**Background**

Sheet-metal fabricators want to move long runs of thin seams from hand welding to laser. The buyer runs its own cells and pays for its own repairs. It needs a six-axis robotic laser welding arm on a floor stand, complete with welding head and cold-wire guide. Controller, laser and wire feeder stand in their own cabinets.

The maker builds robots and welding cells. It has general machining, sheet-metal, welding, printing, painting and assembly shops, and suppliers for castings, forgings, mouldings, extrusions, gears and electronics.

**Goals**

- 200 arms a year, sold at about EUR 30,000 each without the cabinets.
- Carry 12 kg at the flange.
- Reach 1,250 mm from the base axis to the wrist centre, head down, over tables 700 to 900 mm high.
- Turn at least 150° each way about the base.
- Main axes at 240°/s or more, wrist axes at 430°/s or more.
- Return to a taught point within ±0.1 mm.
- Sweep the beam at least 2.5 mm wide at the focus.
- Run 20,000 hours in two-shift work.
- Change the head's protective glass within five minutes, and any motor on site without parting the arm's joints.

**Constraints**

- Stand within 1,200 mm square; whole machine under 500 kg.
- The floor has four M16 anchors on a 580 mm square.
- Laser: 2 kW, 1,080 nm, QBH plug, 80 mrad half-angle. Its 8 mm fibre must not bend tighter than 100 mm radius.
- Filler wire up to 1.2 mm; cooling water at 5 bar, argon at 1 bar.
- 200 V servo supply. All axes must hold when power fails.
- Indoors, 5 to 40 °C, with grinding dust and weld spatter.
- ISO 10218-1; end stops on base and shoulder must hold the loaded arm at full speed.

## Design

**Reach and load over the tables**

1. **Link lengths.** With the head down, the focus lies 187 mm below the flange and the flange 75 mm below the wrist centre. The wrist therefore works 962 to 1,162 mm above the floor. I put the shoulder at 845 mm, among the tables, and 75 mm ahead of the base axis. The links are 640 mm and 727 mm (700 forward, 195 up). Over a 900 mm table the wrist reaches 75 + √(1,367² − 317²) = 1,405 mm. An arm of just 1,250 mm would be straight at the limit, where it can't steer along its own line; this one still has its elbow bent by 54° there.

2. **Static torque.** I estimate 18 kg for the lower arm, 17 for the elbow, 13 for the forearm and 3 for the wrist. Stretched level, the shoulder holds (18 × 0.32 + 17 × 0.75 + 13 × 1.10 + 3 × 1.37 + 12 × 1.44) × 9.81 ≈ 530 N m. The elbow holds (17 × 0.11 + 13 × 0.46 + 3 × 0.73 + 12 × 0.80) × 9.81 ≈ 190 N m.

**Where the fibre and cables run**

3. **Fibre outside, motor cables inside.** A fibre through the wrist would have to turn between wrist centre and flange, which are 75 mm apart; it needs a 100 mm radius. So fibre, water, gas and head leads climb outside in a 26 mm hose, through rings on the turret and on a post on the elbow. The price is a narrower wrist range.

4. **Hollow base and forearm axes.** A base motor on the axis would block the cable way. It stands 94.5 mm off and drives a hollow reducer through 30 and 96 teeth. Three 14 mm cables pass a 44 mm bore, free for 0.7 m: 170°/0.7 m ≈ 240° per metre. A 52 mm bore takes the wrist cable through J4.

**Six drives**

5. **One-sided joints.** A forked elbow needs two bearing seats in line and traps the motor between its cheeks. At J2 and J3 I bolt the links to the two faces of a cycloidal gearhead that has its own main bearings. Fifteen M8 screws at 17 kN hold J2: 17 × 0.15 × (9 × 55 + 6 × 40) = 1,870 N m, against a 1,500 N m peak.

6. **Ratios and motors.** Motor torque is the rated value times the ratio, before losses.

| Axis | Ratio | Rated / peak, N m | Motor × ratio, N m | Speed, °/s | Motor, rpm |
|---|---|---|---|---|---|
| J1 | 104 | 490 / 1,225 | 663 | 240 | 4,165 |
| J2 | 121 | 600 / 1,500 | 770 | 240 | 4,840 |
| J3 | 108 | 245 / 612 | 344 | 260 | 4,680 |
| J4 | 59.4 | 52 / 130 | 76 | 430 | 4,260 |
| J5 | 55 | 26 / 70 | 70 | 450 | 4,125 |
| J6 | 36 | 17 / 45 | 23 | 720 | 4,320 |

   The motors reach 5,000 rpm. J5 at 55 % efficiency gives 38 N m, for its own 26 and the 8.5 that J6 puts on it. J4 needs 69 % efficiency and J6 74 %, both to be tested. J5's 26 N m holds the wrist's own weight and 12 kg centred 210 mm from its axis.

7. **Hypoid wrist gears.** Strain-wave units in the wrist would be simpler, but the price aim decides for lapped hypoid sets, set with ground shims. Both wrist motors lie in the forearm, their faces 146 and 305 mm behind the wrist centre. Crossed-roller bearings, 45 × 70 and 60 × 76 mm, carry J5 and J6.

**Castings, stand and stops**

8. **Sand-cast links.** Milling the lower arm from solid would start from a block of about 70 kg. Die casting doesn't suit its closed hollows. At 200 a year and this price I choose sand-cast A356, with walls of 12 mm in the lower arm, 8 in the turret and 5 in the forearm. I estimate stresses under 60 MPa in fast moves, still to be tested. Sand-cast A356 endures only about 60 MPa even in T6, so the worst sections must first be worked out for fatigue, and thickened if they lack margin. Base and swivel plate are ductile iron, because they take the blow of the J1 stop.

9. **Welded stand.** A 254 mm square tube with 9.5 mm walls joins S235 plates. Stiffness sets it: J2's peak torque alone tilts its top by 1.5 × 10⁶ × 338 / (210,000 × 88 × 10⁶) = 0.027 mrad, or 0.04 mm at 1.4 m. A 1,050 mm floor plate spreads the load.

10. **End stops.** J1 meets a soft S355 pin, 24 mm thick, at 171°. The drive's peak gives 1,225/0.184 = 6.7 kN, on a lever of 41 mm: 200 MPa, so the pin stays straight. An overrun bends it, and it is renewed. J2 meets polyurethane pads on an 88 mm lever.

**The welding head**

11. **Beam path.** An f 50 lens makes the beam 2 × 50 × 0.08 = 8 mm wide. A 13 mm opening passes 1 − exp(−2 × (6.5/4)²) = 99.5 %; the rest falls in the water-cooled body. One mirror both folds and sweeps the beam, which saves a separate folding mirror. At ±0.6° and f 160 it sweeps 2 × 160 × 2 × sin 28° × 0.01047 = 3.1 mm.

12. **Wear parts.** The protective glass sits in a drawer with two screws. Nozzle and wire tip are copper and screw in.

**Making**

- Castings: cored where hollow, with about 2 to 4 mm of stock on machined faces and draft on the patterns.
- Stand: plates plasma cut, tube sawn, welded, then tapped and reamed.
- Sheet covers: laser cut, folded where needed.
- Spindle, hub and flange: turned, with bearing seats ground. Spur gears: hobbed and hardened, J1's pair then ground, its pinion in steps of 0.02 mm of tooth thickness.
- Brackets, gearbox and head: milled 6061.
- Bought: motors with brakes and encoders, reducers, hypoid and bevel sets, bearings, seals, optics, connectors.

**Assembly and repair**

1. Weld the stand and bolt it to the floor plate.
2. Join J1 reducer, swivel plate and motor, with a pinion chosen for 0.09 mm of play, and add the turret; set them on the base and bolt it down.
3. Fit J2 drive and stop block, lower arm, then J3 drive and elbow.
4. Build wrist and forearm, choosing shims by contact and backlash. Slide the spindle into the elbow and fit its rear bearing, gear, nut and cap, then the J4 gearbox and motor.
5. Plug in the harness, grease, close the covers and zero the axes on their marks.
6. Add post, head and hose; lock the reduced ranges in the controller, J3's as safety-rated limits.

At the turret's tray and the elbow cover the cables lie in split bushes in open notches, so they come out with their plugs on. The J1 motor leaves by a hatch once the J2 motor is off. Prop the arm before any motor with its brake is removed.

**Verdict on each target**

- 12 kg: not yet shown. With its centre within 210 mm of J5's axis and 140 mm of J6's, J2 holds 550 of its 600 N m and J5 nearly all its 26, but on estimated masses and without the hose; the true masses must be taken from the model. The reducers' tilting ratings are to be confirmed.
- Reach: met, 1,405 mm for 1,250 at the worst table height.
- Turn: the axis gives ±170°; whether the outside hose follows to ±150° is to be tested. Its ring on the turret then swings 2 × 232 × sin 75° ≈ 450 mm, and the floor loop must be laid out for that. Toward the rear J2 is held to 125°.
- Speed: met for each axis alone. J5 and J6 together at full speed could ask 5,670 rpm of the J6 motor, so the controller slows them to keep it within 5,000.
- ±0.1 mm: to be tested with all axes together. The focus lies 428 mm ahead of the wrist, so 0.18 mm of play in J1's spur pair would alone give 0.18/72/32.5 × (1,442 + 428) = 0.14 mm on reversal. The pair is therefore ground after hardening and set at assembly to half that play, which leaves 0.09/72/32.5 × 1,870 = 0.07 mm. The play of the reducers, of J4's spur pair and of the hypoid and bevel sets comes on top and has yet to be added up.
- Sweep: met, 3.1 mm for 2.5. Wire: met, 1.5 mm bore for 1.2 mm wire.
- 20,000 h: to be tested. I estimate 4,500 h for the wrist pinion bearings at rated torque and motor speed; at 60 % torque that becomes 4,500/0.6³ = 20,800 h. The 60 % is a guess: mean torque and speed over a real weld cycle must be worked out, for the reducers too, and larger bearings chosen if they fall short.
- Glass and motor changes: to be tested.
- Floor space: met, 1,050 mm square within 1,200. Mass: met, 442 kg of 500.
- Anchors, laser plug, water, gas and supply: met by the interfaces, which are four 18 mm holes on a 580 mm square, a QBH socket, M5 fittings for 6 mm tube and 200 V motors. Fibre radius: the locked wrist ranges are there to keep it; to be tested. Cooling at 2 kW: to be tested.
- Holding without power: spring-closed brakes on all six axes; to be tested.
- Dust, spatter and temperature: to be tested.
- End stops and ISO 10218-1: missed at J1 if its drive still pushes, and at J2, whose pads catch the arm only up to an estimated 65°/s. Full speed brings (240/65)² ≈ 14 times that energy, so J2 needs shock absorbers or a crushable stop on a longer lever, still to be sized, which may cost some of its range. J1 should absorb 750 J. At 260°/s the arm would bring 710 J and leave only 6 % in hand, so J1 is held to 240°/s, which brings 710 × (240/260)² = 605 J; to be tested. A drive still pushing at its peak would add about 6.7/23.5 × 750 = 210 J. The 815 J in all is more than the pin can take, so J1 needs a stronger one. J3 to J6 have controller limits only; J3's are safety-rated.
- 200 a year: the processes are chosen for it; capacity is to be tested.
- Price: not costed; parts and hours must still be set against the EUR 30,000. Sand castings, hypoid wrist gears and the welded stand serve it.

Weak spots still open: the hose holds J4 and J5 to −15° to +90° and J6 to −50° to +90° from head-down. A new J2 pad needs the arm off, and a new J1 pin needs the turret lifted. The buyer must be asked whether these ranges and repairs suit its cells. Small pores may remain in the turret's flange and a tray corner, so the first castings need checking there, and better feeding if pores show.

The model below has only the pads at J2, not the stop that full speed needs. No arm may be released until that stop and a stronger J1 pin are in, J3's safety-rated limits are set and both stops have held in their tests.

design.py (build123d, millimetres) builds the pieces and their assembly, and ends with product, the parts list, where each made piece names the folder of its shop programs. Its other words: bodies: what moves as one, the first standing still; joins: how the copies of a body hold; joints: a tree, each at 0 in the pose drawn; couples: gears, screws, belts and cables; cables: drawn only; order: each copy with the way it comes from, and how far; show: about six seconds of the product at work; stands: false if it is held, hung or bolted down; mounted: what a wall, door or bench holds; yearly: how many are made in a year; spec: the ratings, loads, sizes and flows of such a product; drives: what moves each axis; tools: tool points with their payload. Part 1 of 5:

FILE: design.py
"""Six-axis hollow-wrist laser welding arm on a pedestal. Millimetres and degrees."""
import math
from bisect import bisect
from functools import cache
from itertools import accumulate
from typing import NamedTuple

from build123d import *


# ---------------------------------------------------------------- axes
MOUNT_Z = 395  # the arm's mounting face above the floor
SHOULDER_X, SHOULDER_Z, LOWER_ARM, ELBOW_RISE, FOREARM, FLANGE_DROP = 75, 450, 640, 195, 700, 75

STAND = Rot(0, 0, -90)  # each link is drawn with x forward and y to the arm's left; the arm reaches toward -y
BASE = STAND * Pos(0, 0, MOUNT_Z)
SHOULDER = BASE * Pos(SHOULDER_X, 0, SHOULDER_Z)
ELBOW = SHOULDER * Pos(0, 0, LOWER_ARM)
WRIST = ELBOW * Pos(FOREARM, 0, ELBOW_RISE)
FLANGE = WRIST * Pos(0, 0, -FLANGE_DROP)

# ---------------------------------------------------------------- shop standards
STOCK, SEAM_STOCK, DRAFT = 3, 2, 2  # machining stock and draft on castings
SLIP, WIDE_SLIP = 0.04, 0.15  # off a pilot that slips into a bored seat, or into a milled one
RING_PRESS, BEARING_PRESS, BUSH_PRESS = 0.08, 0.01, 0.4  # interference of a gear ring or wear sleeve, of a bearing (k5) on a ground seat, and of a rubber bush
PINCH, SEAL_GAP, SHIM = 0.3, 0.1, 0.5  # a clamped bearing stands proud of its seat; room for liquid gasket; the shim that sets a hypoid or bevel gear
PITCH = {2.5: 0.45, 3: 0.5, 4: 0.7, 5: 0.8, 6: 1, 8: 1.25, 10: 1.5, 12: 1.75, 16: 2}
TAP_DRILL = {2.5: 2.05, 3: 2.5, 4: 3.3, 5: 4.2, 6: 5, 8: 6.8, 10: 8.5, 12: 10.2, 16: 14}
CLEAR = {2.5: 2.9, 3: 3.4, 4: 4.5, 5: 5.5, 6: 6.6, 8: 9, 10: 11, 12: 13.5, 16: 18}
SINK = {3: 6.2, 4: 8, 5: 10, 6: 11, 8: 15, 10: 18, 16: 26}  # counterbores for ISO 4762
DRILL_POINT = 0.3  # height of a 118 degree point, in diameters
PIN_PRESS = 0.02  # interference of a locating pin's r6 shank in a reamed hole
EDGE_BREAK, EDGE_RUN_OUT = 0.5, 0.4  # on cut edges that a hand meets; how far the cutter's point runs past the edge


def sin(degrees):
    return math.sin(math.radians(degrees))


def cos(degrees):
    return math.cos(math.radians(degrees))


# Faces by the way they look. NEAR is the arm's right side, FAR its left.
def UP(z, x=0, y=0):
    return Plane((x, y, z), (1, 0, 0), (0, 0, 1))


def DOWN(z, x=0, y=0):
    return Plane((x, y, z), (1, 0, 0), (0, 0, -1))


def NEAR(y, x=0, z=0):
    return Plane((x, y, z), (1, 0, 0), (0, -1, 0))


def FAR(y, x=0, z=0):
    return Plane((x, y, z), (1, 0, 0), (0, 1, 0))


def FRONT(x, y=0, z=0):
    return Plane((x, y, z), (0, 1, 0), (1, 0, 0))


def REAR(x, y=0, z=0):
    return Plane((x, y, z), (0, -1, 0), (-1, 0, 0))


CENTRE = [(0, 0)]


def polar(r, *angles):
    return [(r * cos(a), r * sin(a)) for a in angles]


def circle(d, count, start=0):
    return polar(d / 2, *(start + 360 * k / count for k in range(count)))


def corners(w, h, x=0, y=0):
    return [(x + i * w / 2, y + j * h / 2) for i, j in ((-1, -1), (1, -1), (1, 1), (-1, 1))]


def flipped(spots):
    """The same spots, seen from the opposite face."""
    return [(x, -y) for x, y in spots]


class Holes(NamedTuple):
    """Like holes in a face. Tapped: d is the thread and depth its length. sink: (diameter, height) of the counterbore above the face."""
    face: Plane
    spots: list
    d: float
    depth: float
    kind: str = "drill"  # drill, flat (bottomed), ream or tap
    through: bool = True
    sink: tuple = None
    cone: float = 0  # diameter of a 90 degree countersink

    @property
    def core(self):
        return TAP_DRILL[self.d] if self.kind == "tap" else self.d - (0.2 if self.d < 13 else 0.5) if self.kind == "ream" else self.d

    @property
    def pilot(self):
        return self.depth if self.through else self.depth + (3 * PITCH[self.d] if self.kind == "tap" else 0.5 if self.kind == "ream" else 0)

    @property
    def places(self):
        return [self.face.location * Pos(x, y) for x, y in self.spots]


def clear(face, spots, thread, depth, sunk=0):
    return Holes(face, spots, CLEAR[thread], depth, sink=(SINK[thread], sunk) if sunk else None)


def tapped(face, spots, thread, depth, through=False):
    return Holes(face, spots, thread, depth, "tap", through)


def reamed(face, spots, d, depth):
    return Holes(face, spots, d, depth, "ream", False)


def zero_mark(point, way):
    """One of two pips that face each other across a joint when its axis is at zero."""
    return Holes(Plane(point, z_dir=way), CENTRE, 3, 1.5, through=False)


class Pocket(NamedTuple):
    """A milled room above a floor: size is a diameter or (length, width, corner radius). lead: chamfer at its mouth, or on its island. core: diameter left open by the casting. island: diameter of a spigot left standing."""
    floor: Plane
    size: float | tuple
    height: float
    lead: float = 0
    core: float = 0
    island: float = 0
    fit: bool = False


class Rim(NamedTuple):
    """The round outer edge of a machined face."""
    face: Plane
    d: float


def turn(profile, on=Plane.XY, mode=Mode.ADD):
    """Revolves (diameter, height) points about the normal of a face. A third number rounds that corner."""
    with BuildSketch(Plane(on.origin, on.x_dir, -on.y_dir)) as half:
        outline([(p[0] / 2, *p[1:]) for p in profile])
    revolve(half.sketch, Axis(on.origin, on.z_dir), mode=mode)


def outline(points, mode=Mode.ADD):
    """A polygon in the open sketch. A third number rounds that corner."""
    shape = Face(Wire.make_polygon([(*p[:2], 0) for p in points]))
    for x, y, r in (p for p in points if len(p) > 2):
        shape = shape.fillet_2d(r, [shape.vertices().sort_by_distance((x, y, 0))[0]])
    add(shape if shape.normal_at().Z > 0 else -shape, mode=mode)


def stepped(start, outside, inside=None, edge=0.5):
    """The profile of a turned piece from (diameter, up to height) steps, with its outer edges broken."""
    def stairs(steps):
        return [(d, z) for (d, to), since in zip(steps, [start] + [s[1] for s in steps]) for z in (since, to)]
    points = stairs(outside) + stairs(inside or [(0, outside[-1][1])])[::-1]
    profile = []
    for a, b, c in zip(points[-1:] + points, points, points[1:] + points[:1]):
        u, v = Vector((a[0] - b[0]) / 2, a[1] - b[1]), Vector((c[0] - b[0]) / 2, c[1] - b[1])
        size = min(edge, 0.3 * u.length, 0.3 * v.length)
        if b[0] and size > 0.1 and v.cross(u).Z > 0:
            profile += [(b[0] + 2 * size * w.X, b[1] + size * w.Y) for w in (u.normalized(), v.normalized())]
        else:
            profile.append(b)
    return profile


@cache
def revolved(*profile):
    return Solid.revolve(Face(Wire.make_polygon([(d / 2, 0, z) for d, z in dict.fromkeys(profile)])), 360, Axis.Z)


def hole(h):
    """The room that one hole of a pattern takes."""
    core = h.core
    mouth = [(0, h.sink[1]), (h.sink[0], h.sink[1]), (h.sink[0], 0), (h.d, 0)] if h.sink else [(0, 0), (h.cone, 0), (h.d, (h.d - h.cone) / 2)] if h.cone else [(0, 0), (h.d, 0)]
    if h.through or h.kind == "flat":
        return revolved(*mouth, (h.d, -h.depth), (0, -h.depth))
    step = [(h.d, -h.depth), (core, -h.depth)] if core != h.d else []
    return revolved(*mouth, *step, (core, -h.pilot), (0, -h.pilot - DRILL_POINT * core))


def drill(*patterns):
    """Cuts patterns of holes from the open part."""
    add([place * hole(h) for h in patterns for place in h.places], mode=Mode.SUBTRACT)


def mill(*pockets):
    """Cuts pockets, seats and faces from the open part."""
    rooms = []
    for p in pockets:
        if isinstance(p.size, tuple):
            with BuildSketch(p.floor) as plan:
                RectangleRounded(*p.size) if p.size[2] else Rectangle(*p.size[:2])
            rooms.append(extrude(plan.sketch, p.height, mode=Mode.PRIVATE))
        elif p.island:
            rooms.append(p.floor.location * revolved((p.island, 0), (p.size, 0), (p.size, p.height), (p.island - 2 * p.lead, p.height), (p.island, p.height - p.lead)))
        else:
            rooms.append(p.floor.location * revolved((0, 0), (p.size, 0), (p.size, p.height - p.lead), (p.size + 2 * p.lead, p.height), (0, p.height)))
    add(rooms, mode=Mode.SUBTRACT)


def break_rims(*rims):
    """Chamfers rims of the open part."""
    for face, d in rims:
        inside, outside = d - 4 * EDGE_BREAK, d + 2 * EDGE_RUN_OUT
        turn([(inside, EDGE_BREAK), (outside, -EDGE_BREAK - EDGE_RUN_OUT), (outside, EDGE_BREAK)], face, Mode.SUBTRACT)


def prism(on, points, height, taper=0, mode=Mode.ADD):
    with BuildSketch(on) as plan:
        outline(points)
    extrude(plan.sketch, height, taper=taper, mode=mode)


def rounded_box(w, h, r, x=0, y=0):
    return [(*c, r) for c in corners(w, h, x, y)]


def span(x0, x1, y0, y1, r=0):
    return [(*c, r) if r else c for c in ((x0, y0), (x1, y0), (x1, y1), (x0, y1))]


def boss(on, d, height, mode=Mode.ADD):
    turn([(0, 0), (d, 0), (d, height), (0, height)], on, mode)


def blend(*sections, ruled=True, mode=Mode.ADD):
    """Lofts through (face, points) sections."""
    plans = []
    for on, points in sections:
        with BuildSketch(on) as plan:
            outline(points)
        plans.append(plan.sketch)
    loft(plans, ruled=ruled, mode=mode)


# ---------------------------------------------------------------- sculpted bodies
def section(x, y0, y1, z0, z1, n, mid, slope, side):
    """The outline across X at x: y0 to y1 wide at height mid, z0 to z1 high. n: 2 an ellipse, 3 full, 6 nearly square; (above, below) if they differ. Both halves lean in from mid by slope, the draft."""
    y, half, edges = (y0 + y1) / 2, (y1 - y0) / 2, []
    for high, power in zip((z1 - mid, z0 - mid), n if isinstance(n, tuple) else (n, n)):
        if abs(high) < 1e-6:
            edges.append(Edge.make_line((x, y1, mid), (x, y0, mid)))
            continue
        lean = min(slope * abs(high), 0.6 * half)
        turns = [k * math.pi / 400 for k in range(401)]
        rise = [abs(math.sin(t)) ** (2 / power) if 0 < k < 400 else 0 for k, t in enumerate(turns)]
        fine = [Vector(x, y + (half - lean * r) * math.copysign(abs(math.cos(t)) ** (2 / power), math.cos(t)), mid + high * r) for t, r in zip(turns, rise)]
        run = [0, *accumulate((b - a).length for a, b in zip(fine, fine[1:]))]
        spots = [(bisect(run, s := run[-1] * k / 12) - 1, s) for k in range(1, 12)]
        points = [fine[0], *(fine[i] + (fine[i + 1] - fine[i]) * ((s - run[i]) / (run[i + 1] - run[i])) for i, s in spots), fine[-1]]
        ways = [Vector(0, -lean, way * high).normalized() * (run[-1] / 12) for way in (1, -1)]
        edges.append(Edge.make_spline(points, ways, parameters=list(range(13)), scale=False))
    return Wire([edges[side < 0], Edge.make_line((x, y0, mid), (x, y1, mid))] if side else edges)


def rounded(s, depth, how):
    """Rows that close the end s over depth: a "dome", a barrel about "y" or "z" (which narrows at its tip, for draft), or "flat" with an edge of that radius."""
    x, y0, y1, z0, z1, n, mid = s
    y, out = (y0 + y1) / 2, []
    for f in (0.12, 0.2, 0.3, 0.4, 0.5, 0.6, 0.7, 0.8, 0.87, 0.93, 0.97, 0.99, 1):
        fy, fz = {"dome": (f, f), "y": (1, f), "z": (f, 1 - (1 - f) ** 4 * 1.3), "flat": (1, 1)}[how]
        edge = abs(depth) * (1 - f) * (how == "flat")
        out.append((x + depth * (1 - math.sqrt(1 - f * f)), y + (y0 - y) * fy + edge, y + (y1 - y) * fy - edge, mid + (z0 - mid) * fz + edge, mid + (z1 - mid) * fz - edge, n, mid))
    return out


def even(rows):
    """Rows at even steps, on curves that pass through the given ones and never overshoot them: a loft through uneven sections bulges."""
    flat = [(*r[:5], *(r[5] if isinstance(r[5], tuple) else (r[5], r[5])), r[6]) for r in rows]
    steps = [math.hypot(b[0] - a[0], max(abs(v - u) for u, v in zip(a[1:5], b[1:5]))) for a, b in zip(flat, flat[1:])]
    rates = [[(v - u) / h for u, v in zip(a, b)] for a, b, h in zip(flat, flat[1:], steps)]
    slopes = [rates[0], *([2 * p * q / (p + q) if p * q > 0 else 0 for p, q in zip(a, b)] for a, b in zip(rates, rates[1:])), rates[-1]]
    out, count = [], min(max(round(sum(steps) / 15), 20), 40)
    for i in range(count):
        s, k = i * sum(steps) / (count - 1), 0
        while k < len(steps) - 1 and s > steps[k]:
            s, k = s - steps[k], k + 1
        t, h = s / steps[k], steps[k]
        r = [(1 + 2 * t) * (1 - t) ** 2 * a + t * (1 - t) ** 2 * h * p + t * t * (3 - 2 * t) * b + t * t * (t - 1) * h * q for a, b, p, q in zip(flat[k], flat[k + 1], slopes[k], slopes[k + 1])]
        out.append((*r[:5], (r[5], r[6]), r[7]))
    return out


def laid(rows, wall, start, end, past):
    rows = [(*r[:5], r[5] if len(r) > 5 else 2.5, r[6] if len(r) > 6 else (r[3] + r[4]) / 2) for r in rows]
    if wall:
        slope = lambda k, i: (rows[min(k + 1, len(rows) - 1)][i] - rows[max(k - 1, 0)][i]) / (rows[min(k + 1, len(rows) - 1)][0] - rows[max(k - 1, 0)][0])
        rows = [(r[0], *(r[i] + wall * math.hypot(1, slope(k, i)) * (1 if i % 2 else -1) for i in range(1, 5)), *r[5:]) for k, r in enumerate(rows)]
    for way, how in ((1, start), (-1, end)):
        first, rest = (rows[0], rows[1:]) if way > 0 else (rows[-1], rows[-2::-1])
        first = (first[0] + way * (wall if how else -past * bool(wall)), *first[1:])
        rows = ((rounded(first, way * max(how[0] - wall, 1), how[1]) if how else [first]) + rest)[::way]
    return even(rows)


def body(rows, wall=0.0, start=None, end=None, side=0, past=1.0, draft=1.5, at=Plane.XY):
    """A smooth solid along X through rows (x, y0, y1, z0, z1, n, mid); n and mid may be left off; mid = z0 (a flat bottom) is for solid bodies with square or dome ends only.
    start, end: (depth, "dome", "y", "z" or "flat") closes that end inside the first or last x, round or with an edge radius, and the next row lies further in than depth; None cuts it square and leaves it open.
    With wall: the room inside, which runs past an open end. side: 1 or -1 gives only what lies above or below mid; a room then reaches 1 past it, so that a half shell is the one less the other. at: where X, Y and Z lie."""
    rows = [(*r[:6], r[6] - side * bool(wall)) for r in laid(rows, wall, start, end, past)]
    near = [(rows[max(k - 1, 0)], rows[min(k + 1, len(rows) - 1)]) for k in range(len(rows))]
    steep = [min(math.hypot(1, max(abs(b[1] - a[1]), abs(b[2] - a[2])) / (b[0] - a[0])), 4) for a, b in near]
    return Solid.make_loft([at * section(*r, math.tan(math.radians(draft)) * s, side) for r, s in zip(rows, steep)])


# ================================================================ stand
FLOOR_SIZE, FLOOR_T = 1050, 19.05
FOOT_SIZE, FOOT_CORNER, FOOT_PITCH, PLATE_T = 680, 30, 580, 19.05
TOP_SIZE, TOP_VENT = 420, 100
COLUMN_SIZE, COLUMN_WALL, COLUMN_CORNER = 254, 9.525, 24
COLUMN_Z = FLOOR_T + PLATE_T
COLUMN_HIGH = MOUNT_Z - PLATE_T - COLUMN_Z
GUSSET_T, GUSSET_ROOT = 12.7, (COLUMN_SIZE / 2 - COLUMN_CORNER) * math.sqrt(2) + COLUMN_CORNER
GUSSET = [(0, 0), (200, 0), (200, 12), (68, 135, 12), (68, 268, 12), (116, 312), (116, COLUMN_HIGH), (0, COLUMN_HIGH)]
ANCHOR_PITCH, BASE_DOWELS = 284, [(-90, -156), (90, 156)]


def all_round(x, y):
    return [(x, y), (-y, x), (-x, -y), (y, -x)]


FLOOR_PLAN, TOP_PLAN = rounded_box(FLOOR_SIZE, FLOOR_SIZE, 4), rounded_box(TOP_SIZE, TOP_SIZE, 10)
FOOT_PLAN = [p for pair in zip(all_round(FOOT_SIZE / 2, FOOT_SIZE / 2 - FOOT_CORNER), all_round(FOOT_SIZE / 2 - FOOT_CORNER, FOOT_SIZE / 2)) for p in pair]
FOOT_BOLTS = all_round(FOOT_PITCH / 2, -FOOT_PITCH / 6)
FLOOR_THREADS = tapped(UP(FLOOR_T), FOOT_BOLTS, 16, FLOOR_T, True)
FLOOR_ANCHORS = clear(UP(FLOOR_T), corners(FOOT_PITCH, FOOT_PITCH), 16, FLOOR_T)  # the building's M16 anchors pass through the foot's corner holes and these
FOOT_HOLES = clear(UP(PLATE_T), FOOT_BOLTS + all_round(FOOT_PITCH / 2, FOOT_PITCH / 6) + FLOOR_ANCHORS.spots, 16, PLATE_T)._replace(cone=CLEAR[16] + 2 * EDGE_BREAK)
TOP_THREADS = tapped(UP(PLATE_T), corners(ANCHOR_PITCH, ANCHOR_PITCH), 16, PLATE_T, True)
TOP_DOWELS = Holes(UP(PLATE_T), BASE_DOWELS, 8, PLATE_T, "ream")
TOP_PIN_SEATS = TOP_DOWELS._replace(depth=10)  # a round dowel and a diamond pin locate the base


def make_floor_plate():
    with BuildPart() as plate:
        prism(UP(0), FLOOR_PLAN, FLOOR_T)
        chamfer(plate.edges().group_by(Axis.Z)[-1], EDGE_BREAK)
        drill(FLOOR_THREADS, FLOOR_ANCHORS)
    return plate.part


def make_pedestal_foot():
    with BuildPart() as foot:
        prism(UP(0), FOOT_PLAN, PLATE_T)
        chamfer(foot.edges().filter_by(Plane.XY), EDGE_BREAK)
        drill(FOOT_HOLES)
    return foot.part


def make_pedestal_column():
    inside = COLUMN_SIZE - 2 * COLUMN_WALL
    with BuildPart() as column:
        with BuildSketch():
            RectangleRounded(COLUMN_SIZE, COLUMN_SIZE, COLUMN_CORNER)
            RectangleRounded(inside, inside, COLUMN_CORNER - COLUMN_WALL, mode=Mode.SUBTRACT)
        extrude(amount=COLUMN_HIGH)
    return column.part


def make_gusset():
    with BuildPart() as gusset:
        prism(UP(0), GUSSET, GUSSET_T)
        chamfer(gusset.edges().filter_by(Plane.XY), EDGE_BREAK)
    return gusset.part


def make_pedestal_top():
    with BuildPart() as top:
        prism(UP(0), TOP_PLAN, PLATE_T)
        chamfer(top.edges().filter_by(Plane.XY), EDGE_BREAK)
        boss(UP(0), TOP_VENT, PLATE_T, Mode.SUBTRACT)  # vents the column
        drill(TOP_THREADS, TOP_DOWELS)
    return top.part


# ================================================================ base (origin: J1 on the mounting face)
BASE_SIZE, BASE_FOOT, DRUM_D, DRUM_TOP, DRUM_BORE = 343, 34, 334, 152, 318
SHELF_UNDER, SHELF_TOP, SHELF_BOSS, CARRIER_Z = 54, 64, 76, 70
BOX_REAR, BOX_HALF, BOX_TOP = -300, 90, 108
BOX_PLAN = [(BOX_REAR - 4, -BOX_HALF, 6), (-225, -BOX_HALF, 10), (-190, -122, 10), (-95, -122), (-95, 122), (-190, 122, 10), (-225, BOX_HALF, 10), (BOX_REAR - 4, BOX_HALF, 6)]
BOX_ROOM = [(-288, -78), (-218, -78), (-184, -110), (-110, -110), (-110, 110), (-184, 110), (-218, 78), (-288, 78)]
BOX_WINDOW, BOX_MID = (144, 80, 8), 53
J1_CARRIER_D, J1_CARRIER_BOLTS = 160, circle(125, 9)
TUBE_D, TUBE_BORE, TUBE_FLANGE, TUBE_SCREWS = 50, 44, 76, circle(64, 3)
# The J1 stop is a soft steel pin in a polyurethane sleeve, between ductile castings. It bears the drive's peak (6.7 kN) unbent; an overrun bends it, at 20 to 27 kN and with some 750 J, and the arm at full speed and reach has 605
STOP_X, STOP_Z, STOP_DEEP, J1_STOP_PIN, STOP_LONG, STOP_PRESS = -184, 106, 38, 24, 85, 0.06
TRUNK_D, TRUNK_BUNDLE = 14, 31  # three torsion cables pass through J1

BASE_SOLE = Pocket(DOWN(0, -65), (490, 360, 0), STOCK)
BASE_NOTCHES = [Pocket(DOWN(13, x, y), size, 13) for x, y, size in ((0, -160, (110, 50, 10)), (0, 160, (110, 50, 10)), (160, 0, (50, 110, 10)))]
BASE_ANCHORS = clear(UP(19), corners(ANCHOR_PITCH, ANCHOR_PITCH), 16, 19, sunk=BASE_FOOT - 18)
BASE_DOWEL_HOLES = Holes(DOWN(0), flipped(BASE_DOWELS), 8, 12, "ream", False)
BASE_SEAT = Pocket(UP(CARRIER_Z), J1_CARRIER_D, SHELF_BOSS - CARRIER_Z, lead=1, fit=True)
BASE_TUBE_SEAT = Pocket(DOWN(SHELF_UNDER + 2), TUBE_FLANGE + 4, 3)
BASE_TUBE_BORE = Pocket(DOWN(CARRIER_Z), TUBE_D, CARRIER_Z - SHELF_UNDER - 2, lead=0.5)
BASE_TUBE_THREADS = tapped(BASE_TUBE_SEAT.floor, TUBE_SCREWS, 4, 8)
BASE_CARRIER_HOLES = clear(BASE_TUBE_SEAT.floor, J1_CARRIER_BOLTS, 10, CARRIER_Z - SHELF_UNDER - 2, sunk=3)
BASE_REAR = Pocket(REAR(BOX_REAR, z=BOX_MID), (200, 125, 0), 4)
PLATE_SCREWS = corners(160, 60) + corners(100, 92)
BASE_REAR_THREADS = tapped(BASE_REAR.floor, PLATE_SCREWS, 4, 8)
BASE_STOP_FACE = Pocket(UP(STOP_Z, STOP_X), 33, BOX_TOP - STOP_Z + 1)
BASE_STOP_BORE = Pocket(UP(STOP_Z - STOP_DEEP, STOP_X), J1_STOP_PIN, STOP_DEEP, lead=0.5, fit=True)
BASE_EARTH = Holes(DOWN(SHELF_UNDER - 2, -82, -42), CENTRE, 4, 8, "tap", False, sink=(16, 4))
BASE_CLIP_THREAD = tapped(DOWN(SHELF_UNDER, -138, -26), CENTRE, 6, SHELF_TOP - SHELF_UNDER, True)
BASE_J1_DOWEL = reamed(UP(CARRIER_Z), polar(62.5, 20), 8, 10)
BASE_MARK = zero_mark((DRUM_D / 2 - 1, 0, 132), (1, 0, 0))
BASE_OUTER_EARTH = tapped(NEAR(-121.5, -180, 32), CENTRE, 5, 6)


@cache
def base_outer():
    with BuildPart() as outer:
        prism(UP(-STOCK), rounded_box(BASE_SIZE, BASE_SIZE, 14), BASE_FOOT + STOCK, DRAFT)
        fillet(outer.edges().group_by(Axis.Z)[-1], 2)
        prism(UP(-STOCK), BOX_PLAN, BOX_TOP + STOCK, 1.2)
        fillet(outer.edges().group_by(Axis.Z)[-1].filter_by(lambda e: e.center().X < -100), 4)
        turn([(0, 0), (DRUM_D + 2, 0), (DRUM_D - 4, DRUM_TOP), (0, DRUM_TOP)])
        turn([(0, SHELF_BOSS), (186, SHELF_BOSS, 3), (196, SHELF_TOP, 4), (DRUM_BORE - 4, SHELF_TOP, 6), (DRUM_BORE, DRUM_TOP + 1), (0, DRUM_TOP + 1)], mode=Mode.SUBTRACT)  # reducer well
    return outer.part.solid()


@cache
def base_room():
    with BuildPart() as room:
        prism(UP(7), BOX_ROOM, BOX_TOP - 14)
        fillet(room.edges(), 5)
        boss(UP(SHELF_UNDER), DRUM_D, BOX_TOP, Mode.SUBTRACT)
        prism(UP(62), span(STOP_X - 24, -150, -34, 34, 16), 54, mode=Mode.SUBTRACT)  # boss under the J1 stop
        turn([(0, -STOCK - 1), (DRUM_BORE, -STOCK - 1), (DRUM_BORE, SHELF_UNDER, 6), (0, SHELF_UNDER)])
        turn([(0, -3), (14, -3), (13, 2), (0, 2)], BASE_EARTH.face, Mode.SUBTRACT)  # earth boss
        prism(REAR(-280, z=BOX_MID), rounded_box(*BOX_WINDOW), 28)
    return room.part.solid()


def make_base():
    with BuildPart() as base:
        add(base_outer())
        add(base_room(), mode=Mode.SUBTRACT)
        mill(BASE_SOLE)
        mill(*BASE_NOTCHES, BASE_SEAT, BASE_TUBE_SEAT, BASE_TUBE_BORE, BASE_REAR, BASE_STOP_FACE, BASE_STOP_BORE)
        drill(BASE_ANCHORS, BASE_DOWEL_HOLES, BASE_TUBE_THREADS, BASE_CARRIER_HOLES, BASE_REAR_THREADS, BASE_EARTH, BASE_CLIP_THREAD, BASE_J1_DOWEL, BASE_OUTER_EARTH, BASE_MARK)
    return base.part


STOP_PIN = stepped(0, [(J1_STOP_PIN + STOP_PRESS, STOP_LONG)], edge=1)


def make_j1_stop_pin():
    with BuildPart() as pin:
        turn(STOP_PIN)
    return pin.part


# ================================================================ swivel plate and turret (same origin)
RING_D, RING_UNDER, RING_TOP = 380, 155, 174
PAD_D, PAD_TOP, SPIGOT_D, CASE_Z = 304, 184, 256, 122
J1_CASE_D, J1_CASE_BOLTS = 182, circle(204, 8, 7.5)
J1_MODULE, J1_PINION_TEETH, J1_WHEEL_TEETH, J1_MOTOR_ANGLE = 1.5, 30, 96, 60
J1_MOTOR_AT = polar(J1_MODULE * (J1_PINION_TEETH + J1_WHEEL_TEETH) / 2, J1_MOTOR_ANGLE)[0]
J1_MOTOR_FACE = UP(PAD_TOP, *J1_MOTOR_AT).rotated((0, 0, J1_MOTOR_ANGLE))
TURRET_BOLTS = circle(324, 12, 15)
GEAR_ROOF = 171


class Servo(NamedTuple):
    """Catalogue sizes of an AC servo motor with brake and encoder."""
    frame: float
    diagonal: float
    bolt_circle: float
    screw: float
    pilot: float
    shaft: float
    shaft_end: float
    key: float
    end_screw: float
    flange: float
    stator: float
    brake: float
    encoder: float

    @property
    def bolts(self):
        return circle(self.bolt_circle, 4, 45)

    @property
    def length(self):
        return self.stator + self.brake + self.encoder


SERVO_100 = Servo(100, 134, 115, 8, 95, 19, 35, 6, 8, 12, 108, 40, 26)
SERVO_80 = Servo(80, 104, 90, 5, 70, 19, 35, 6, 8, 8, 84, 32, 22)
SERVO_60_LONG = Servo(60, 79, 70, 4, 50, 14, 22, 5, 6, 7, 68, 26, 18)
SERVO_60 = SERVO_60_LONG._replace(stator=54)
PILOT_HIGH, SHAFT_SHOULDER = 3, 5

SWIVEL_TOP = Pocket(UP(PAD_TOP), (320, 320, 0), STOCK)
SWIVEL_LEDGE = Pocket(UP(RING_TOP), RING_D + 12, PAD_TOP - RING_TOP, island=PAD_D - 2 * WIDE_SLIP, fit=True)
SWIVEL_MOTOR_SEAT = Pocket(J1_MOTOR_FACE.offset(-4), SERVO_100.pilot, 4, lead=0.5, fit=True)
SWIVEL_PINION_BORE = Pocket(J1_MOTOR_FACE.offset(-48), 54, 44)
SWIVEL_SEAL_SEAT = Pocket(UP(PAD_TOP - 7), 62, 7, lead=0.5, fit=True)
SWIVEL_TUBE_BORE = Pocket(UP(GEAR_ROOF - STOCK), TUBE_D + 4, 9)
SWIVEL_MOTOR_THREADS = tapped(J1_MOTOR_FACE, SERVO_100.bolts, 8, 16)  # the inner two open into the gear room's roof, and their screws are sealed
SWIVEL_GREASE = tapped(UP(PAD_TOP), polar(62, 120, 300), 8, PAD_TOP - GEAR_ROOF, True)
SWIVEL_BLOCK_THREADS = tapped(UP(PAD_TOP, -83, 28), corners(56, 40), 4, 8)
SWIVEL_EARTH = tapped(UP(PAD_TOP, -105, -48), CENTRE, 4, 8)
SWIVEL_SOLE = Pocket(DOWN(CASE_Z), (270, 270, 0), STOCK)
SWIVEL_CASE_SEAT = Pocket(DOWN(CASE_Z + 15), J1_CASE_D, 15, lead=1, core=170, fit=True)
SWIVEL_GEAR_ROOM = Pocket(DOWN(GEAR_ROOF), 158, GEAR_ROOF - CASE_Z - 15)
SWIVEL_CASE_THREADS = tapped(DOWN(CASE_Z), J1_CASE_BOLTS, 10, 21)
SWIVEL_TURRET_HOLES = clear(DOWN(RING_UNDER + 8), TURRET_BOLTS, 8, RING_TOP - RING_UNDER - 8, sunk=9)
SWIVEL_CASE_DOWEL = reamed(DOWN(CASE_Z), polar(102, 30), 8, 10)
SWIVEL_TURRET_DOWEL = reamed(UP(RING_TOP), polar(162, 0), 8, 10)
SWIVEL_CLIP_THREAD = tapped(UP(PAD_TOP, 22, -111), CENTRE, 6, 12)
SWIVEL_RIM = Rim(SWIVEL_LEDGE.floor, RING_D)
LUG, LUG_DEEP = span(169, 188.5, -13, 13, 4), 14
SWIVEL_MARK = zero_mark((188.5, 0, RING_UNDER - 7), (1, 0, 0))


@cache
def swivel_outer():
    parting = RING_TOP + STOCK
    with BuildPart() as outer:
        turn([(0, PAD_TOP + STOCK), (PAD_D + 5, PAD_TOP + STOCK), (PAD_D + 7, parting), (RING_D, parting), (RING_D - 2, RING_UNDER, 4), (SPIGOT_D + 2, RING_UNDER, 6), (SPIGOT_D, CASE_Z - STOCK),
              (J1_CASE_D - 5, CASE_Z - STOCK), (J1_CASE_D - 7, CASE_Z + 12, 2), (154, CASE_Z + 12, 2), (150, GEAR_ROOF - STOCK, 6), (0, GEAR_ROOF - STOCK)])
        prism(DOWN(RING_UNDER + 5), LUG, LUG_DEEP + 5, DRAFT)  # meets the J1 stop
    return outer.part.solid()


def make_swivel_plate():
    with BuildPart() as plate:
        add(swivel_outer())
        mill(SWIVEL_TOP, SWIVEL_LEDGE, SWIVEL_MOTOR_SEAT, SWIVEL_PINION_BORE, SWIVEL_SEAL_SEAT, SWIVEL_TUBE_BORE, SWIVEL_SOLE, SWIVEL_CASE_SEAT, SWIVEL_GEAR_ROOM)
        break_rims(SWIVEL_RIM)
        drill(SWIVEL_MOTOR_THREADS, SWIVEL_GREASE, SWIVEL_BLOCK_THREADS, SWIVEL_EARTH, SWIVEL_CASE_THREADS, SWIVEL_TURRET_HOLES, SWIVEL_CASE_DOWEL, SWIVEL_TURRET_DOWEL, SWIVEL_CLIP_THREAD, SWIVEL_MARK)
    return plate.part


class Gearhead(NamedTuple):
    """Catalogue sizes of a cycloidal gearhead, along its axis from the face that it is mounted by."""
    flange_d: float
    flange: float
    pilot: float
    front: float
    carrier: float
    output: float
    motor_face: float
    case_bolts: list
    case_screw: float
    arm_bolts: list
    arm_screw: float
    motor: Servo
    case_dowel: list
    arm_dowel: list


J2_GEARHEAD = Gearhead(183, 22, 150, 44, 130, 50, -40, circle(168, 16, 11.25), 8, [p for a in (100, 220, 340) for p in polar(55, a - 16, a, a + 16) + polar(40, a - 11, a + 11)], 8, SERVO_100, polar(84, 0), polar(55, 40))
J3_GEARHEAD = Gearhead(136, 20, 113, 28, 96, 34, -44, circle(124, 16, 11.25), 5, [(x, z) for x in (-31, 31) for z in (-21, 0, 21)], 10, SERVO_80, polar(62, 90), polar(36, 90))
J2_GREASE_OUT, J3_GREASE_IN = polar(58, -77), NEAR(-49).location * Pos(*polar(J3_GEARHEAD.pilot / 2, -22.5)[0])  # where the reducers have their grease ports
J2_Y, J3_Y = -62, -58  # the gearheads' mounting faces

TURRET_WALL = 8
TURRET_ROWS = [  # height, rear, front, near, far, fullness, parting
    (RING_TOP - STOCK, -175, 175, -175, 175, 2, 0), (200, -171, 171, -171, 171, 2, 0), (255, -112, 174, -146, 170, 2.2, 0), (320, -80, 189, -112, 167, 2.5, 0),
    (380, -62, 199, -100, 128, (2.5, 3.2), 0), (436, -47, 197, -96, 84, (2.4, 3.8), 0), (SHOULDER_Z + 117, -42, 192, -92, 42, (2.4, 4), 0)]
TURRET_INNER_ROWS = [*TURRET_ROWS[:-2], (425, -50, 198, -97, 96, (2.4, 3.7), 0), (441, -46, 196, -95, 52, (2.4, 3.9), 0), TURRET_ROWS[-1]]  # keeps the wall even at the step
TURRET_FORM = dict(end=(117, "z"), at=Plane((0, 0, 0), (0, 0, 1), (0, 1, 0)))
SCOOP_D = 390  # the sweep of the lower arm's foot
TRAY_NEAR, TRAY_UNDER, TRAY_TOP, TRAY_FRONT = -200, RING_TOP + 2, 250, 70
TRAY = [(TRAY_NEAR, -135, TRAY_FRONT), (-115, -203, TRAY_FRONT), (65, -203, 0)]  # y, rear, front
TRAY_SIDE = NEAR(TRAY_NEAR, -32, 212)
TRAY_LID = UP(TRAY_TOP, -161, -28)
HARNESS_EXIT, EXIT_BUSH = FRONT(TRAY_FRONT, -174, 214), (41, 30, 8)  # a notch that opens under the side plate, so that the harness is laid in with its plugs on
HATCH_Y, HATCH_SILL, HATCH_TOP, HATCH_WALL, HATCH_SEAT = 110, 202, 376, 4, 8  # reaches the plugs in the turret; the J1 motor leaves this way once the J2 motor is off
HATCH_SCREWS = [(-88, 225), (127, 262), (150, 338), (-30, 338)]
# At the hatch's rear edge a haunch fills the bend of the wall, and its toe runs on along the flange behind the hatch: (radius, height) points, from and to an angle about J1
HAUNCH, HAUNCH_ARC = [(PAD_D / 2 - STOCK, 190), (PAD_D / 2 - STOCK, HATCH_SILL), (132, 226), (124, 280), (175, 280), (175, 190)], (120, 150)
HAUNCH_TOE, HAUNCH_TOE_ARC = [(135, 196), (135, 214), (155, 214), (163, 196)], (118, 142)

TURRET_SOLE = Pocket(DOWN(RING_TOP), 356, STOCK, core=PAD_D - 6)
TURRET_PILOT = Pocket(DOWN(PAD_TOP + 16), PAD_D, PAD_TOP + 16 - RING_TOP, lead=1, core=PAD_D - 6, fit=True)
TURRET_THREADS = tapped(DOWN(RING_TOP), TURRET_BOLTS, 8, 16)
TURRET_J2 = NEAR(J2_Y, SHOULDER_X, SHOULDER_Z)
TURRET_J2_FACE = Pocket(TURRET_J2, 206, STOCK, core=140)
TURRET_J2_BORE = Pocket(TURRET_J2.offset(-24), J2_GEARHEAD.pilot, 24, lead=1, core=J2_GEARHEAD.pilot - 6, fit=True)
TURRET_J2_THREADS = tapped(TURRET_J2, J2_GEARHEAD.case_bolts, 8, 15)
TURRET_STUD = polar(146, -73)  # a plugged spare thread
TURRET_STUD_THREAD = Holes(TURRET_J2, TURRET_STUD, 10, 19, "tap", False, sink=(26, STOCK + 1))
TURRET_J2_DOWEL = reamed(TURRET_J2, J2_GEARHEAD.case_dowel, 6, 8)
TURRET_SOLE_DOWEL = reamed(DOWN(RING_TOP), flipped(SWIVEL_TURRET_DOWEL.spots), 8, 11)
TURRET_MARK = zero_mark((187, -56, SHOULDER_Z), (1, 0, 0))
TURRET_SIDE_THREADS = tapped(TRAY_SIDE, [(-90, 28), (-28, 28), (35, 28), (-68, -28), (4, -28), (76, -28)], 4, 8)
TURRET_LID_THREADS = tapped(TRAY_LID, corners(62, 146), 4, 8)
TURRET_HATCH_THREADS = tapped(FAR(HATCH_Y), flipped(HATCH_SCREWS), 5, 10)


def scoop(inset):
    turn([(0, -inset), (SCOOP_D + 2 * inset, -inset, 14 + inset), (SCOOP_D + 60 + 2 * inset, 90), (0, 90)], TURRET_J2, Mode.SUBTRACT)


def hatch_posts(y, height, wide):
    """Leaves metal round each screw of the hatch, out to the wall."""
    for x, z in HATCH_SCREWS:
        with BuildSketch(NEAR(y)) as post:
            SlotCenterPoint((x + math.copysign(20, x), z), (x, z), wide)
        extrude(post.sketch, height, mode=Mode.SUBTRACT)


def sector(profile, start, end, mode=Mode.ADD):
    """Revolves (radius, height) points about J1, from one angle to another."""
    with BuildSketch(Plane.XZ.rotated((0, 0, start))) as cut:
        outline(profile)
    revolve(cut.sketch, Axis.Z, end - start, mode=mode)


@cache
def turret_outer():
    with BuildPart() as outer:
        add(body(TURRET_ROWS, **TURRET_FORM))
        scoop(0)
        prism(NEAR(HATCH_Y), span(-200, 220, HATCH_SILL, 460), -80, mode=Mode.SUBTRACT)
        sector(HAUNCH_TOE, *HAUNCH_TOE_ARC)
        turn([(0, -6), (202, -6), (196, STOCK), (0, STOCK)], TURRET_J2)
        for x, z in TURRET_STUD:
            turn([(0, -4), (36, -4), (30, STOCK), (0, STOCK)], NEAR(J2_Y, SHOULDER_X + x, SHOULDER_Z + z))
        blend(*[(NEAR(y), span(rear, front, TRAY_UNDER, TRAY_TOP, 4)) for y, rear, front in TRAY])
    return outer.part.solid()


@cache
def turret_room():
    with BuildPart() as room:
        add(body(TURRET_INNER_ROWS, TURRET_WALL, **TURRET_FORM))
        scoop(TURRET_WALL)
        hatch_posts(HATCH_Y + 60, 78, 14)
        sector(HAUNCH, *HAUNCH_ARC, Mode.SUBTRACT)
        boss(TURRET_J2.offset(-22), 196, 30, Mode.SUBTRACT)
        for x, z in TURRET_STUD:
            boss(NEAR(J2_Y + 29, SHOULDER_X + x, SHOULDER_Z + z), 28, 33, Mode.SUBTRACT)
        prism(UP(TRAY_UNDER + 6), [(-128, TRAY_NEAR + 12, 8), (TRAY_FRONT - 8, TRAY_NEAR + 12, 4), (TRAY_FRONT - 8, -120), (-10, 57), (-195, 57, 8), (-195, -110, 8)], TRAY_TOP - TRAY_UNDER - 18)
        turn([(PAD_D - 6, RING_TOP - 9), (346, RING_TOP - 9), (346, 198, 4), (PAD_D - 6, 198)], mode=Mode.SUBTRACT)  # flange
        boss(UP(RING_TOP - 9), PAD_D - 6, 30)
        boss(TURRET_J2.offset(-30), J2_GEARHEAD.pilot - 6, 40)
        boss(FAR(-10, SHOULDER_X, SHOULDER_Z), 140, 160)  # the J2 motor looks out
        prism(TRAY_SIDE.offset(-16), rounded_box(156, 40, 8), 22)
        prism(NEAR(TRAY_NEAR + EXIT_BUSH[0], TRAY_FRONT, HARNESS_EXIT.origin.Z), span(-32, 8, -EXIT_BUSH[1] / 2, EXIT_BUSH[1] / 2, 4), EXIT_BUSH[0] + 6)  # notch for the harness
        prism(TRAY_LID.offset(-16), rounded_box(44, 126, 10), 22)
    return room.part.solid()


def make_turret():
    with BuildPart() as turret:
        add(turret_outer())
        add(turret_room(), mode=Mode.SUBTRACT)
        mill(TURRET_SOLE, TURRET_PILOT, TURRET_J2_FACE, TURRET_J2_BORE)
        drill(TURRET_THREADS, TURRET_J2_THREADS, TURRET_STUD_THREAD, TURRET_J2_DOWEL, TURRET_SOLE_DOWEL, TURRET_SIDE_THREADS, TURRET_LID_THREADS, TURRET_HATCH_THREADS, TURRET_MARK)
    return turret.part


HATCH_SEAM = Pocket(NEAR(HATCH_Y, 30, 290), (320, 190, 0), SEAM_STOCK)
HATCH_HOLES = clear(FAR(HATCH_Y + HATCH_SEAT), flipped(HATCH_SCREWS), 5, HATCH_SEAT, sunk=36)


@cache
def hatch_outer():
    with BuildPart() as outer:
        add(body(TURRET_ROWS, **TURRET_FORM))
        prism(NEAR(HATCH_Y - SEAM_STOCK), span(-200, 220, HATCH_SILL + 2, HATCH_TOP), -80, mode=Mode.INTERSECT)
    return outer.part.solid()


@cache
def hatch_room():
    with BuildPart() as room:
        add(body(TURRET_ROWS, HATCH_WALL, **TURRET_FORM))
        prism(NEAR(HATCH_Y - 10), span(-200, 220, HATCH_SILL - 4, HATCH_TOP + 6), -80, mode=Mode.INTERSECT)
        hatch_posts(HATCH_Y + 60, 78, 16)
    return room.part.solid()


def make_turret_hatch():
    with BuildPart() as hatch:
        add(hatch_outer())
        add(hatch_room(), mode=Mode.SUBTRACT)
        mill(HATCH_SEAM)
        drill(HATCH_HOLES)
    return hatch.part


# ================================================================ lower arm (origin: J2)
ARM_WALL = 12  # the windows open the section, so their rims carry the twist and side load of J1
ARM_ROWS = [  # height, inner and outer side, rear, front, fullness, parting
    (-112, 52, 141, -112, 112, 5, 0), (12, 52, 143, -110, 112, 5, 0), (75, 56, 159, -99, 104, 5, 0), (150, 74, 182, -94, 85, 4.5, 0), (225, 102, 200, -92, 67, 4.5, 0), (315, 121, 203, -87, 57, 4.5, 0),
    (400, 123, 193, -80, 55, 4.5, 0), (480, 108, 171, -73, 59, 4.5, 0), (550, 80, 143, -69, 67, 4.5, 0), (615, 74, 122, -73, 73, 5, 0), (LOWER_ARM + 73, 74, 117, -73, 73, 5, 0)]
ARM_FORM = dict(start=(112, "y"), end=(73, "y"), at=Plane((0, 0, 0), (0, 0, 1), (1, 0, 0)))
SKIRT_Y, SKIRT_FLOOR_Y, SKIRT_BORE, SKIRT_BOSS = -66, -116, 206, 146
# Under the skirt, a lug of the arm meets a padded, dowelled block on the reducer's flange squarely, 2 degrees past each end of the range and on a lever of 88.
# A pad bears rated torque at 15 MPa and takes up 35 J. Once it is squeezed by a third, a rib of the lug lands on a steel horn of the block, which bears the rest
J2_RANGE, J2_OVERRUN = (-90, 145), 2
STOP_BLOCK_TURN, STOP_PAD_ANGLE, STOP_PAD_R, STOP_PAD, STOP_SQUEEZE = -11.25, 40.5, 88, (22, 20, 26), 9
J2_LUG_AT, J2_LUG_HALF = 90 + STOP_BLOCK_TURN + sum(J2_RANGE) / 2, 180 - (J2_RANGE[1] - J2_RANGE[0]) / 2 - J2_OVERRUN - STOP_PAD_ANGLE
J2_LUG_STEPS = [(-94, 78), (-84, 93.5)]  # face and inner radius of the lug, and of its rib
ARM_J2_Y, ARM_J3_Y = -130, -110  # under the screw heads
ARM_WINDOWS = [(ARM_J2_Y, (0, 0, 95), (-10, 164, 58)), (ARM_J3_Y, (0, LOWER_ARM, 64), (-5, 546, 44))]  # floor, and the two circles that each spans
ARM_PADS = [(-16, 250, -206), (-16, 442, -187)]  # x, height and face of the two fitting pads
ARM_CLIPS = [(-34, 168, -146), (-30, 546, -116)]  # bosses for the harness clips

ARM_J2_SEAT = Pocket(FAR(J2_Y - J2_GEARHEAD.output), J2_GEARHEAD.carrier, 4, lead=0.5, fit=True)
ARM_J2_FLOOR = Pocket(NEAR(ARM_J2_Y), 172, STOCK, lead=EDGE_BREAK)
ARM_J2_HOLES = clear(ARM_J2_FLOOR.floor, J2_GEARHEAD.arm_bolts, 8, J2_Y - J2_GEARHEAD.output - ARM_J2_Y)
ARM_J2_GREASE = tapped(ARM_J2_FLOOR.floor, J2_GREASE_OUT + CENTRE, 8, ARM_J2_HOLES.depth, True)
ARM_WEEP = Holes(ARM_J2_FLOOR.floor, polar(80, -79), 4, SKIRT_FLOOR_Y - ARM_J2_Y)  # drains the skirt
ARM_J3_RELIEF = Pocket(FAR(J3_Y - J3_GEARHEAD.output + 4, z=LOWER_ARM), 168, 18)
ARM_J3_SEAT = Pocket(ARM_J3_RELIEF.floor.offset(-4), J3_GEARHEAD.carrier, 4, lead=0.5, fit=True)
ARM_J3_FLOOR = Pocket(NEAR(ARM_J3_Y, z=LOWER_ARM), 120, STOCK, lead=EDGE_BREAK)
ARM_J3_HOLES = clear(ARM_J3_FLOOR.floor, J3_GEARHEAD.arm_bolts, 10, J3_Y - J3_GEARHEAD.output - ARM_J3_Y)
ARM_J3_GREASE = tapped(ARM_J3_FLOOR.floor, CENTRE, 8, ARM_J3_HOLES.depth, True)  # outlet
ARM_J2_DOWEL = reamed(ARM_J2_SEAT.floor, flipped(J2_GEARHEAD.arm_dowel), 8, 10)
ARM_J3_DOWEL = reamed(ARM_J3_SEAT.floor, flipped(J3_GEARHEAD.arm_dowel), 8, 10)
ARM_EARTH = Holes(NEAR(-112, 20, 176), CENTRE, 4, 8, "tap", False, sink=(16, 4))
ARM_MARKS = [zero_mark((111.5, -74, 0), (1, 0, 0)), zero_mark((-73.5, -97, LOWER_ARM), (-1, 0, 0))]
ARM_CLIP_THREADS = [tapped(NEAR(y, x, z), CENTRE, 6, 12) for x, z, y in ARM_CLIPS]
ARM_PAD_THREADS = [tapped(NEAR(y, x, z), [(-16, 0), (16, 0)], 5, 6)._replace(cone=5.5) for x, z, y in ARM_PADS]


@cache
def arm_outer():
    with BuildPart() as outer:
        add(body(ARM_ROWS, **ARM_FORM))
        prism(FAR(SKIRT_Y), span(-130, 130, -160, 130), 30, mode=Mode.SUBTRACT)
        for x, z, y in ARM_PADS:
            blend((NEAR(y + 11, x, z), rounded_box(64, 28, 13)), (NEAR(y, x, z), rounded_box(52, 16, 7)))
    return outer.part.solid()

@cache
def arm_room():
    with BuildPart() as room:
        add(body(ARM_ROWS, ARM_WALL, **ARM_FORM))
        boss(NEAR(0), 232, 220, Mode.SUBTRACT)
        boss(NEAR(0, z=LOWER_ARM), 186, 220, Mode.SUBTRACT)
        for y, (x0, z0, r0), (x1, z1, r1) in ARM_WINDOWS:
            way, lean = math.degrees(math.atan2(z1 - z0, x1 - x0)), math.degrees(math.acos((r0 - r1) / math.hypot(x1 - x0, z1 - z0)))
            a, b = ([(x + u, z + v) for u, v in polar(r, way + lean, way + turn_to, way - lean)] for x, z, r, turn_to in ((x0, z0, r0, 180), (x1, z1, r1, 0)))
            with BuildSketch(NEAR(y - STOCK)):
                with BuildLine():
                    ThreePointArc(*a)
                    Line(a[2], b[2])
                    ThreePointArc(*b[::-1])
                    Line(b[0], a[0])
                make_face()
            extrude(amount=80, dir=(0, -1, 0))
        for x, z, y in ARM_CLIPS:
            boss(FAR(y, x, z), 20, 75, Mode.SUBTRACT)
        boss(ARM_EARTH.face.offset(2), 14, -40, Mode.SUBTRACT)
    return room.part.solid()


def wedge(middle, half, beyond):
    """A sector about an angle whose two flanks are set out sideways, parallel to its radii."""
    return [(x - side * beyond * sin(a), y + side * beyond * cos(a)) for side, radii in ((-1, (60, 160)), (1, (160, 60))) for a in [middle + side * half] for r in radii for x, y in polar(r, a)]


@cache
def skirt_room():
    floor, crown = SKIRT_FLOOR_Y - SKIRT_Y, ARM_J2_SEAT.floor.origin.Y + ARM_J2_SEAT.height - SKIRT_Y
    with BuildPart() as room:
        turn([(0, 5), (SKIRT_BORE, 5), (SKIRT_BORE - 1, floor, 3), (SKIRT_BOSS + 1, floor, 2), (SKIRT_BOSS, crown), (0, crown)], FAR(SKIRT_Y))
        for y, r in J2_LUG_STEPS:
            with BuildSketch(NEAR(y)) as lug:
                outline(wedge(J2_LUG_AT, J2_LUG_HALF, -STOP_PAD[2] / 2))
                Circle(r, mode=Mode.SUBTRACT)
            extrude(lug.sketch, -floor, dir=(0, -1, 0), mode=Mode.SUBTRACT)
    return room.part.solid()


def make_lower_arm():
    with BuildPart() as arm:
        add(arm_outer())
        add([arm_room(), skirt_room()], mode=Mode.SUBTRACT)
        mill(ARM_J2_SEAT, ARM_J2_FLOOR, ARM_J3_RELIEF, ARM_J3_SEAT, ARM_J3_FLOOR)
        drill(ARM_J2_HOLES, ARM_J2_GREASE, ARM_WEEP, ARM_J3_HOLES, ARM_J3_GREASE, ARM_J2_DOWEL, ARM_J3_DOWEL, ARM_EARTH, *ARM_CLIP_THREADS, *ARM_PAD_THREADS, *ARM_MARKS)
    return arm.part


STOP_BLOCK_R, STOP_HORN_HIGH, STOP_BLOCK_SEAT, STOP_BOLT_R, STOP_BOLT_STEP = (77, 100), 9, 20, 84, 22.5
STOP_BLOCK_HIGH, STOP_BOLTS = STOP_HORN_HIGH + STOP_PAD[1], J2_GEARHEAD.case_bolts[10:13]
STOP_BLOCK_ENDS, STOP_HORN_ENDS = -STOP_PAD[2] / 2, STOP_PAD[2] / 2 - STOP_SQUEEZE  # from the middle of a pad


def stop_spots(*steps):
    return polar(STOP_BOLT_R, *(k * STOP_BOLT_STEP - 90 for k in steps))


STOP_BLOCK_HOLES = clear(UP(STOP_BLOCK_SEAT), stop_spots(-1, 0, 1), 8, STOP_BLOCK_SEAT)
STOP_BLOCK_DOWELS = Holes(UP(STOP_BLOCK_HIGH), stop_spots(-0.5, 0.5), 8, STOP_BLOCK_HIGH, "ream")  # a hardened dowel bears the blow, and a diamond pin keeps the block from turning about it
STOP_BLOCK_RELIEFS = Holes(UP(STOP_BLOCK_HIGH), stop_spots(-2, 2), 16, STOP_BLOCK_HIGH, "flat")  # round the next screws of the reducer
STOP_BLOCK_SLOTS = [Pocket(Plane((x, y, STOP_BLOCK_SEAT), (x, y, 0), (0, 0, 1)), (44, 15, 5), STOP_BLOCK_HIGH - STOP_BLOCK_SEAT) for x, y in STOP_BLOCK_HOLES.spots]  # for the screws' heads


def stop_block_plan(ends):
    with BuildSketch() as plan:
        Circle(STOP_BLOCK_R[1])
        Circle(STOP_BLOCK_R[0], mode=Mode.SUBTRACT)
        outline(wedge(-90, STOP_PAD_ANGLE, ends), Mode.INTERSECT)
    return plan.sketch


def make_j2_stop_block():
    horns, back = stop_block_plan(STOP_HORN_ENDS), stop_block_plan(STOP_BLOCK_ENDS)
    with BuildPart() as block:
        extrude(horns, STOP_HORN_HIGH, dir=(0, 0, 1))
        extrude(back, STOP_BLOCK_HIGH, dir=(0, 0, 1))
        mill(*STOP_BLOCK_SLOTS)
        drill(STOP_BLOCK_HOLES, STOP_BLOCK_DOWELS, STOP_BLOCK_RELIEFS)
    return block.part


# ================================================================ elbow housing (origin: J3)
BARREL_D, BARREL_FAR, NECK_ANGLE, NECK_WALL = 162, 60, 42.5, 7
NECK_ROWS = [  # along the neck, upper and lower edge, near, far, fullness, parting
    (20, -58, 72, -48, 52, 3.5, 0), (75, -36, 82, -49, 56, 3.5, 0), (135, -14, 82, -49, 56, 3.5, 0), (195, -16, 81, -50, 54, 3.5, 0), (250, -22, 78, -48, 48, 3.2, 0), (298, -4, 70, -40, 40, 3, 0)]
NECK_FORM = dict(at=Plane((0, 0, 0), (cos(NECK_ANGLE), 0, sin(NECK_ANGLE)), (0, 1, 0)))
J4_REAR, J4_FRONT, J4_HOUSING_D = 90, 260, 140
BAY_Y, BAY_AT, BAY_PLAN = -70, (191, 186), (132, 144, 42)
BAY_SCREWS = [(-50, 40), (55, 24), (55, -12), (-20, -60)]
POST_AT, POST_Z = (180, 18), 267
J4_SLANT, J4_OFFSET, J4_PINION_X, J4_PAD = 35, 25, 116, 74
J4_MODULE, J4_PINION_TEETH, J4_WHEEL_TEETH = 1, 28, 52
J4_CENTRES = J4_MODULE * (J4_PINION_TEETH + J4_WHEEL_TEETH) / 2
J4_DRIVE = Plane((J4_PINION_X, J4_OFFSET * cos(J4_SLANT), ELBOW_RISE + J4_OFFSET * sin(J4_SLANT)), (1, 0, 0), (0, sin(J4_SLANT), -cos(J4_SLANT))).offset(J4_PAD)
GEARBOX_PLAN, GEARBOX_SCREWS, GEARBOX_PILOT = (-72, 31, -39, 39), corners(26, 66, 9), 44
CAP_SCREWS = circle(130, 6)


def J4(x):
    return FRONT(x, z=ELBOW_RISE)


def J4_BACK(x):
    return REAR(x, z=ELBOW_RISE)


ELBOW_J3_FACE = Pocket(NEAR(J3_Y), BARREL_D + 4, STOCK, core=100)
ELBOW_J3_BORE = Pocket(NEAR(J3_Y + 20), J3_GEARHEAD.pilot, 20, lead=1, core=J3_GEARHEAD.pilot - 6, fit=True)
ELBOW_J3_THREADS = tapped(NEAR(J3_Y), J3_GEARHEAD.case_bolts, 5, 12)
ELBOW_BAY_FACE = Pocket(NEAR(BAY_Y, *BAY_AT), (150, 160, 0), STOCK)
ELBOW_BAY_THREADS = tapped(ELBOW_BAY_FACE.floor, BAY_SCREWS, 4, 9)
ELBOW_BLOCK_THREADS = tapped(NEAR(BAY_Y, 201, 196), [(-29, 3), (28, 25), (28, -25)], 4, 8)
ELBOW_GREASE = Holes(NEAR(-50, 88, -22), CENTRE, 8, 10, "tap", False, sink=(13, 8))  # inlet of the J3 reducer
GREASE_WAY = ELBOW_GREASE.face.offset(-11).origin - J3_GREASE_IN.position
ELBOW_GREASE_WAY = Holes(Plane(J3_GREASE_IN.position, z_dir=-GREASE_WAY).offset(2), CENTRE, 4, round(GREASE_WAY.length) + 2, through=False)  # drilled from the reducer's bore
ELBOW_J3_DOWEL = reamed(NEAR(J3_Y), J3_GEARHEAD.case_dowel, 5, 6)
ELBOW_MARKS = [zero_mark((1 - BARREL_D / 2, -50, 0), (-1, 0, 0)), zero_mark((J4_FRONT - 7, 0, ELBOW_RISE + J4_HOUSING_D / 2 - 2), (0, 0, 1))]
ELBOW_EARTH = tapped(NEAR(BAY_Y, 172, 236), CENTRE, 4, 8)
ELBOW_LEAD_WAY = Holes(FAR(60, 152, 76), CENTRE, 25, 22)
GUARD_SCREWS = polar(66, 75, 120, 165)
ELBOW_GUARD_THREADS = tapped(FAR(BARREL_FAR), flipped(GUARD_SCREWS), 5, 8)
ELBOW_FRONT = Pocket(J4(J4_FRONT), (150, 170, 0), STOCK)
ELBOW_SEAL_SEAT = Pocket(J4(J4_FRONT - 11), 105, 11, lead=1, core=86, fit=True)
ELBOW_FRONT_SEAT = Pocket(J4(238), 100, 11, lead=0.5, core=86, fit=True)
ELBOW_FRONT_THROAT = Pocket(J4(228), 94, 10, core=86)
ELBOW_REAR = Pocket(J4_BACK(J4_REAR), J4_HOUSING_D + 6, STOCK, core=110)
ELBOW_CAP_SEAT = Pocket(J4_BACK(J4_REAR + 6), 122, 6, lead=0.5, core=116, fit=True)
ELBOW_GEAR_ROOM = Pocket(J4_BACK(148), 120, 52, core=86)
ELBOW_REAR_SEAT = Pocket(J4_BACK(160), 95, 12, lead=0.5, core=86, fit=True)
ELBOW_CAP_THREADS = tapped(J4_BACK(J4_REAR), CAP_SCREWS, 4, 9)
ELBOW_POST_PAD = Pocket(UP(POST_Z, *POST_AT), (100, 80, 0), STOCK + 1)
POST_PAD_SIDES = (-12, 48)
POST_SCREWS = corners(52, 36)
ELBOW_POST_THREADS = tapped(ELBOW_POST_PAD.floor, POST_SCREWS, 6, 10)
ELBOW_DRIVE_PAD = Pocket(J4_DRIVE.shift_origin(J4_DRIVE.from_local_coords((-20, 0, 0))), (110, 82, 9), 50)
ELBOW_DRIVE_BORE = Pocket(J4_DRIVE.offset(-7), GEARBOX_PILOT, 7, lead=0.5, core=32, fit=True)
ELBOW_PINION_WAY = Holes(J4_DRIVE, CENTRE, ELBOW_DRIVE_BORE.core, 34, "flat")
ELBOW_DRIVE_THREADS = tapped(J4_DRIVE, GEARBOX_SCREWS, 5, 8.5)
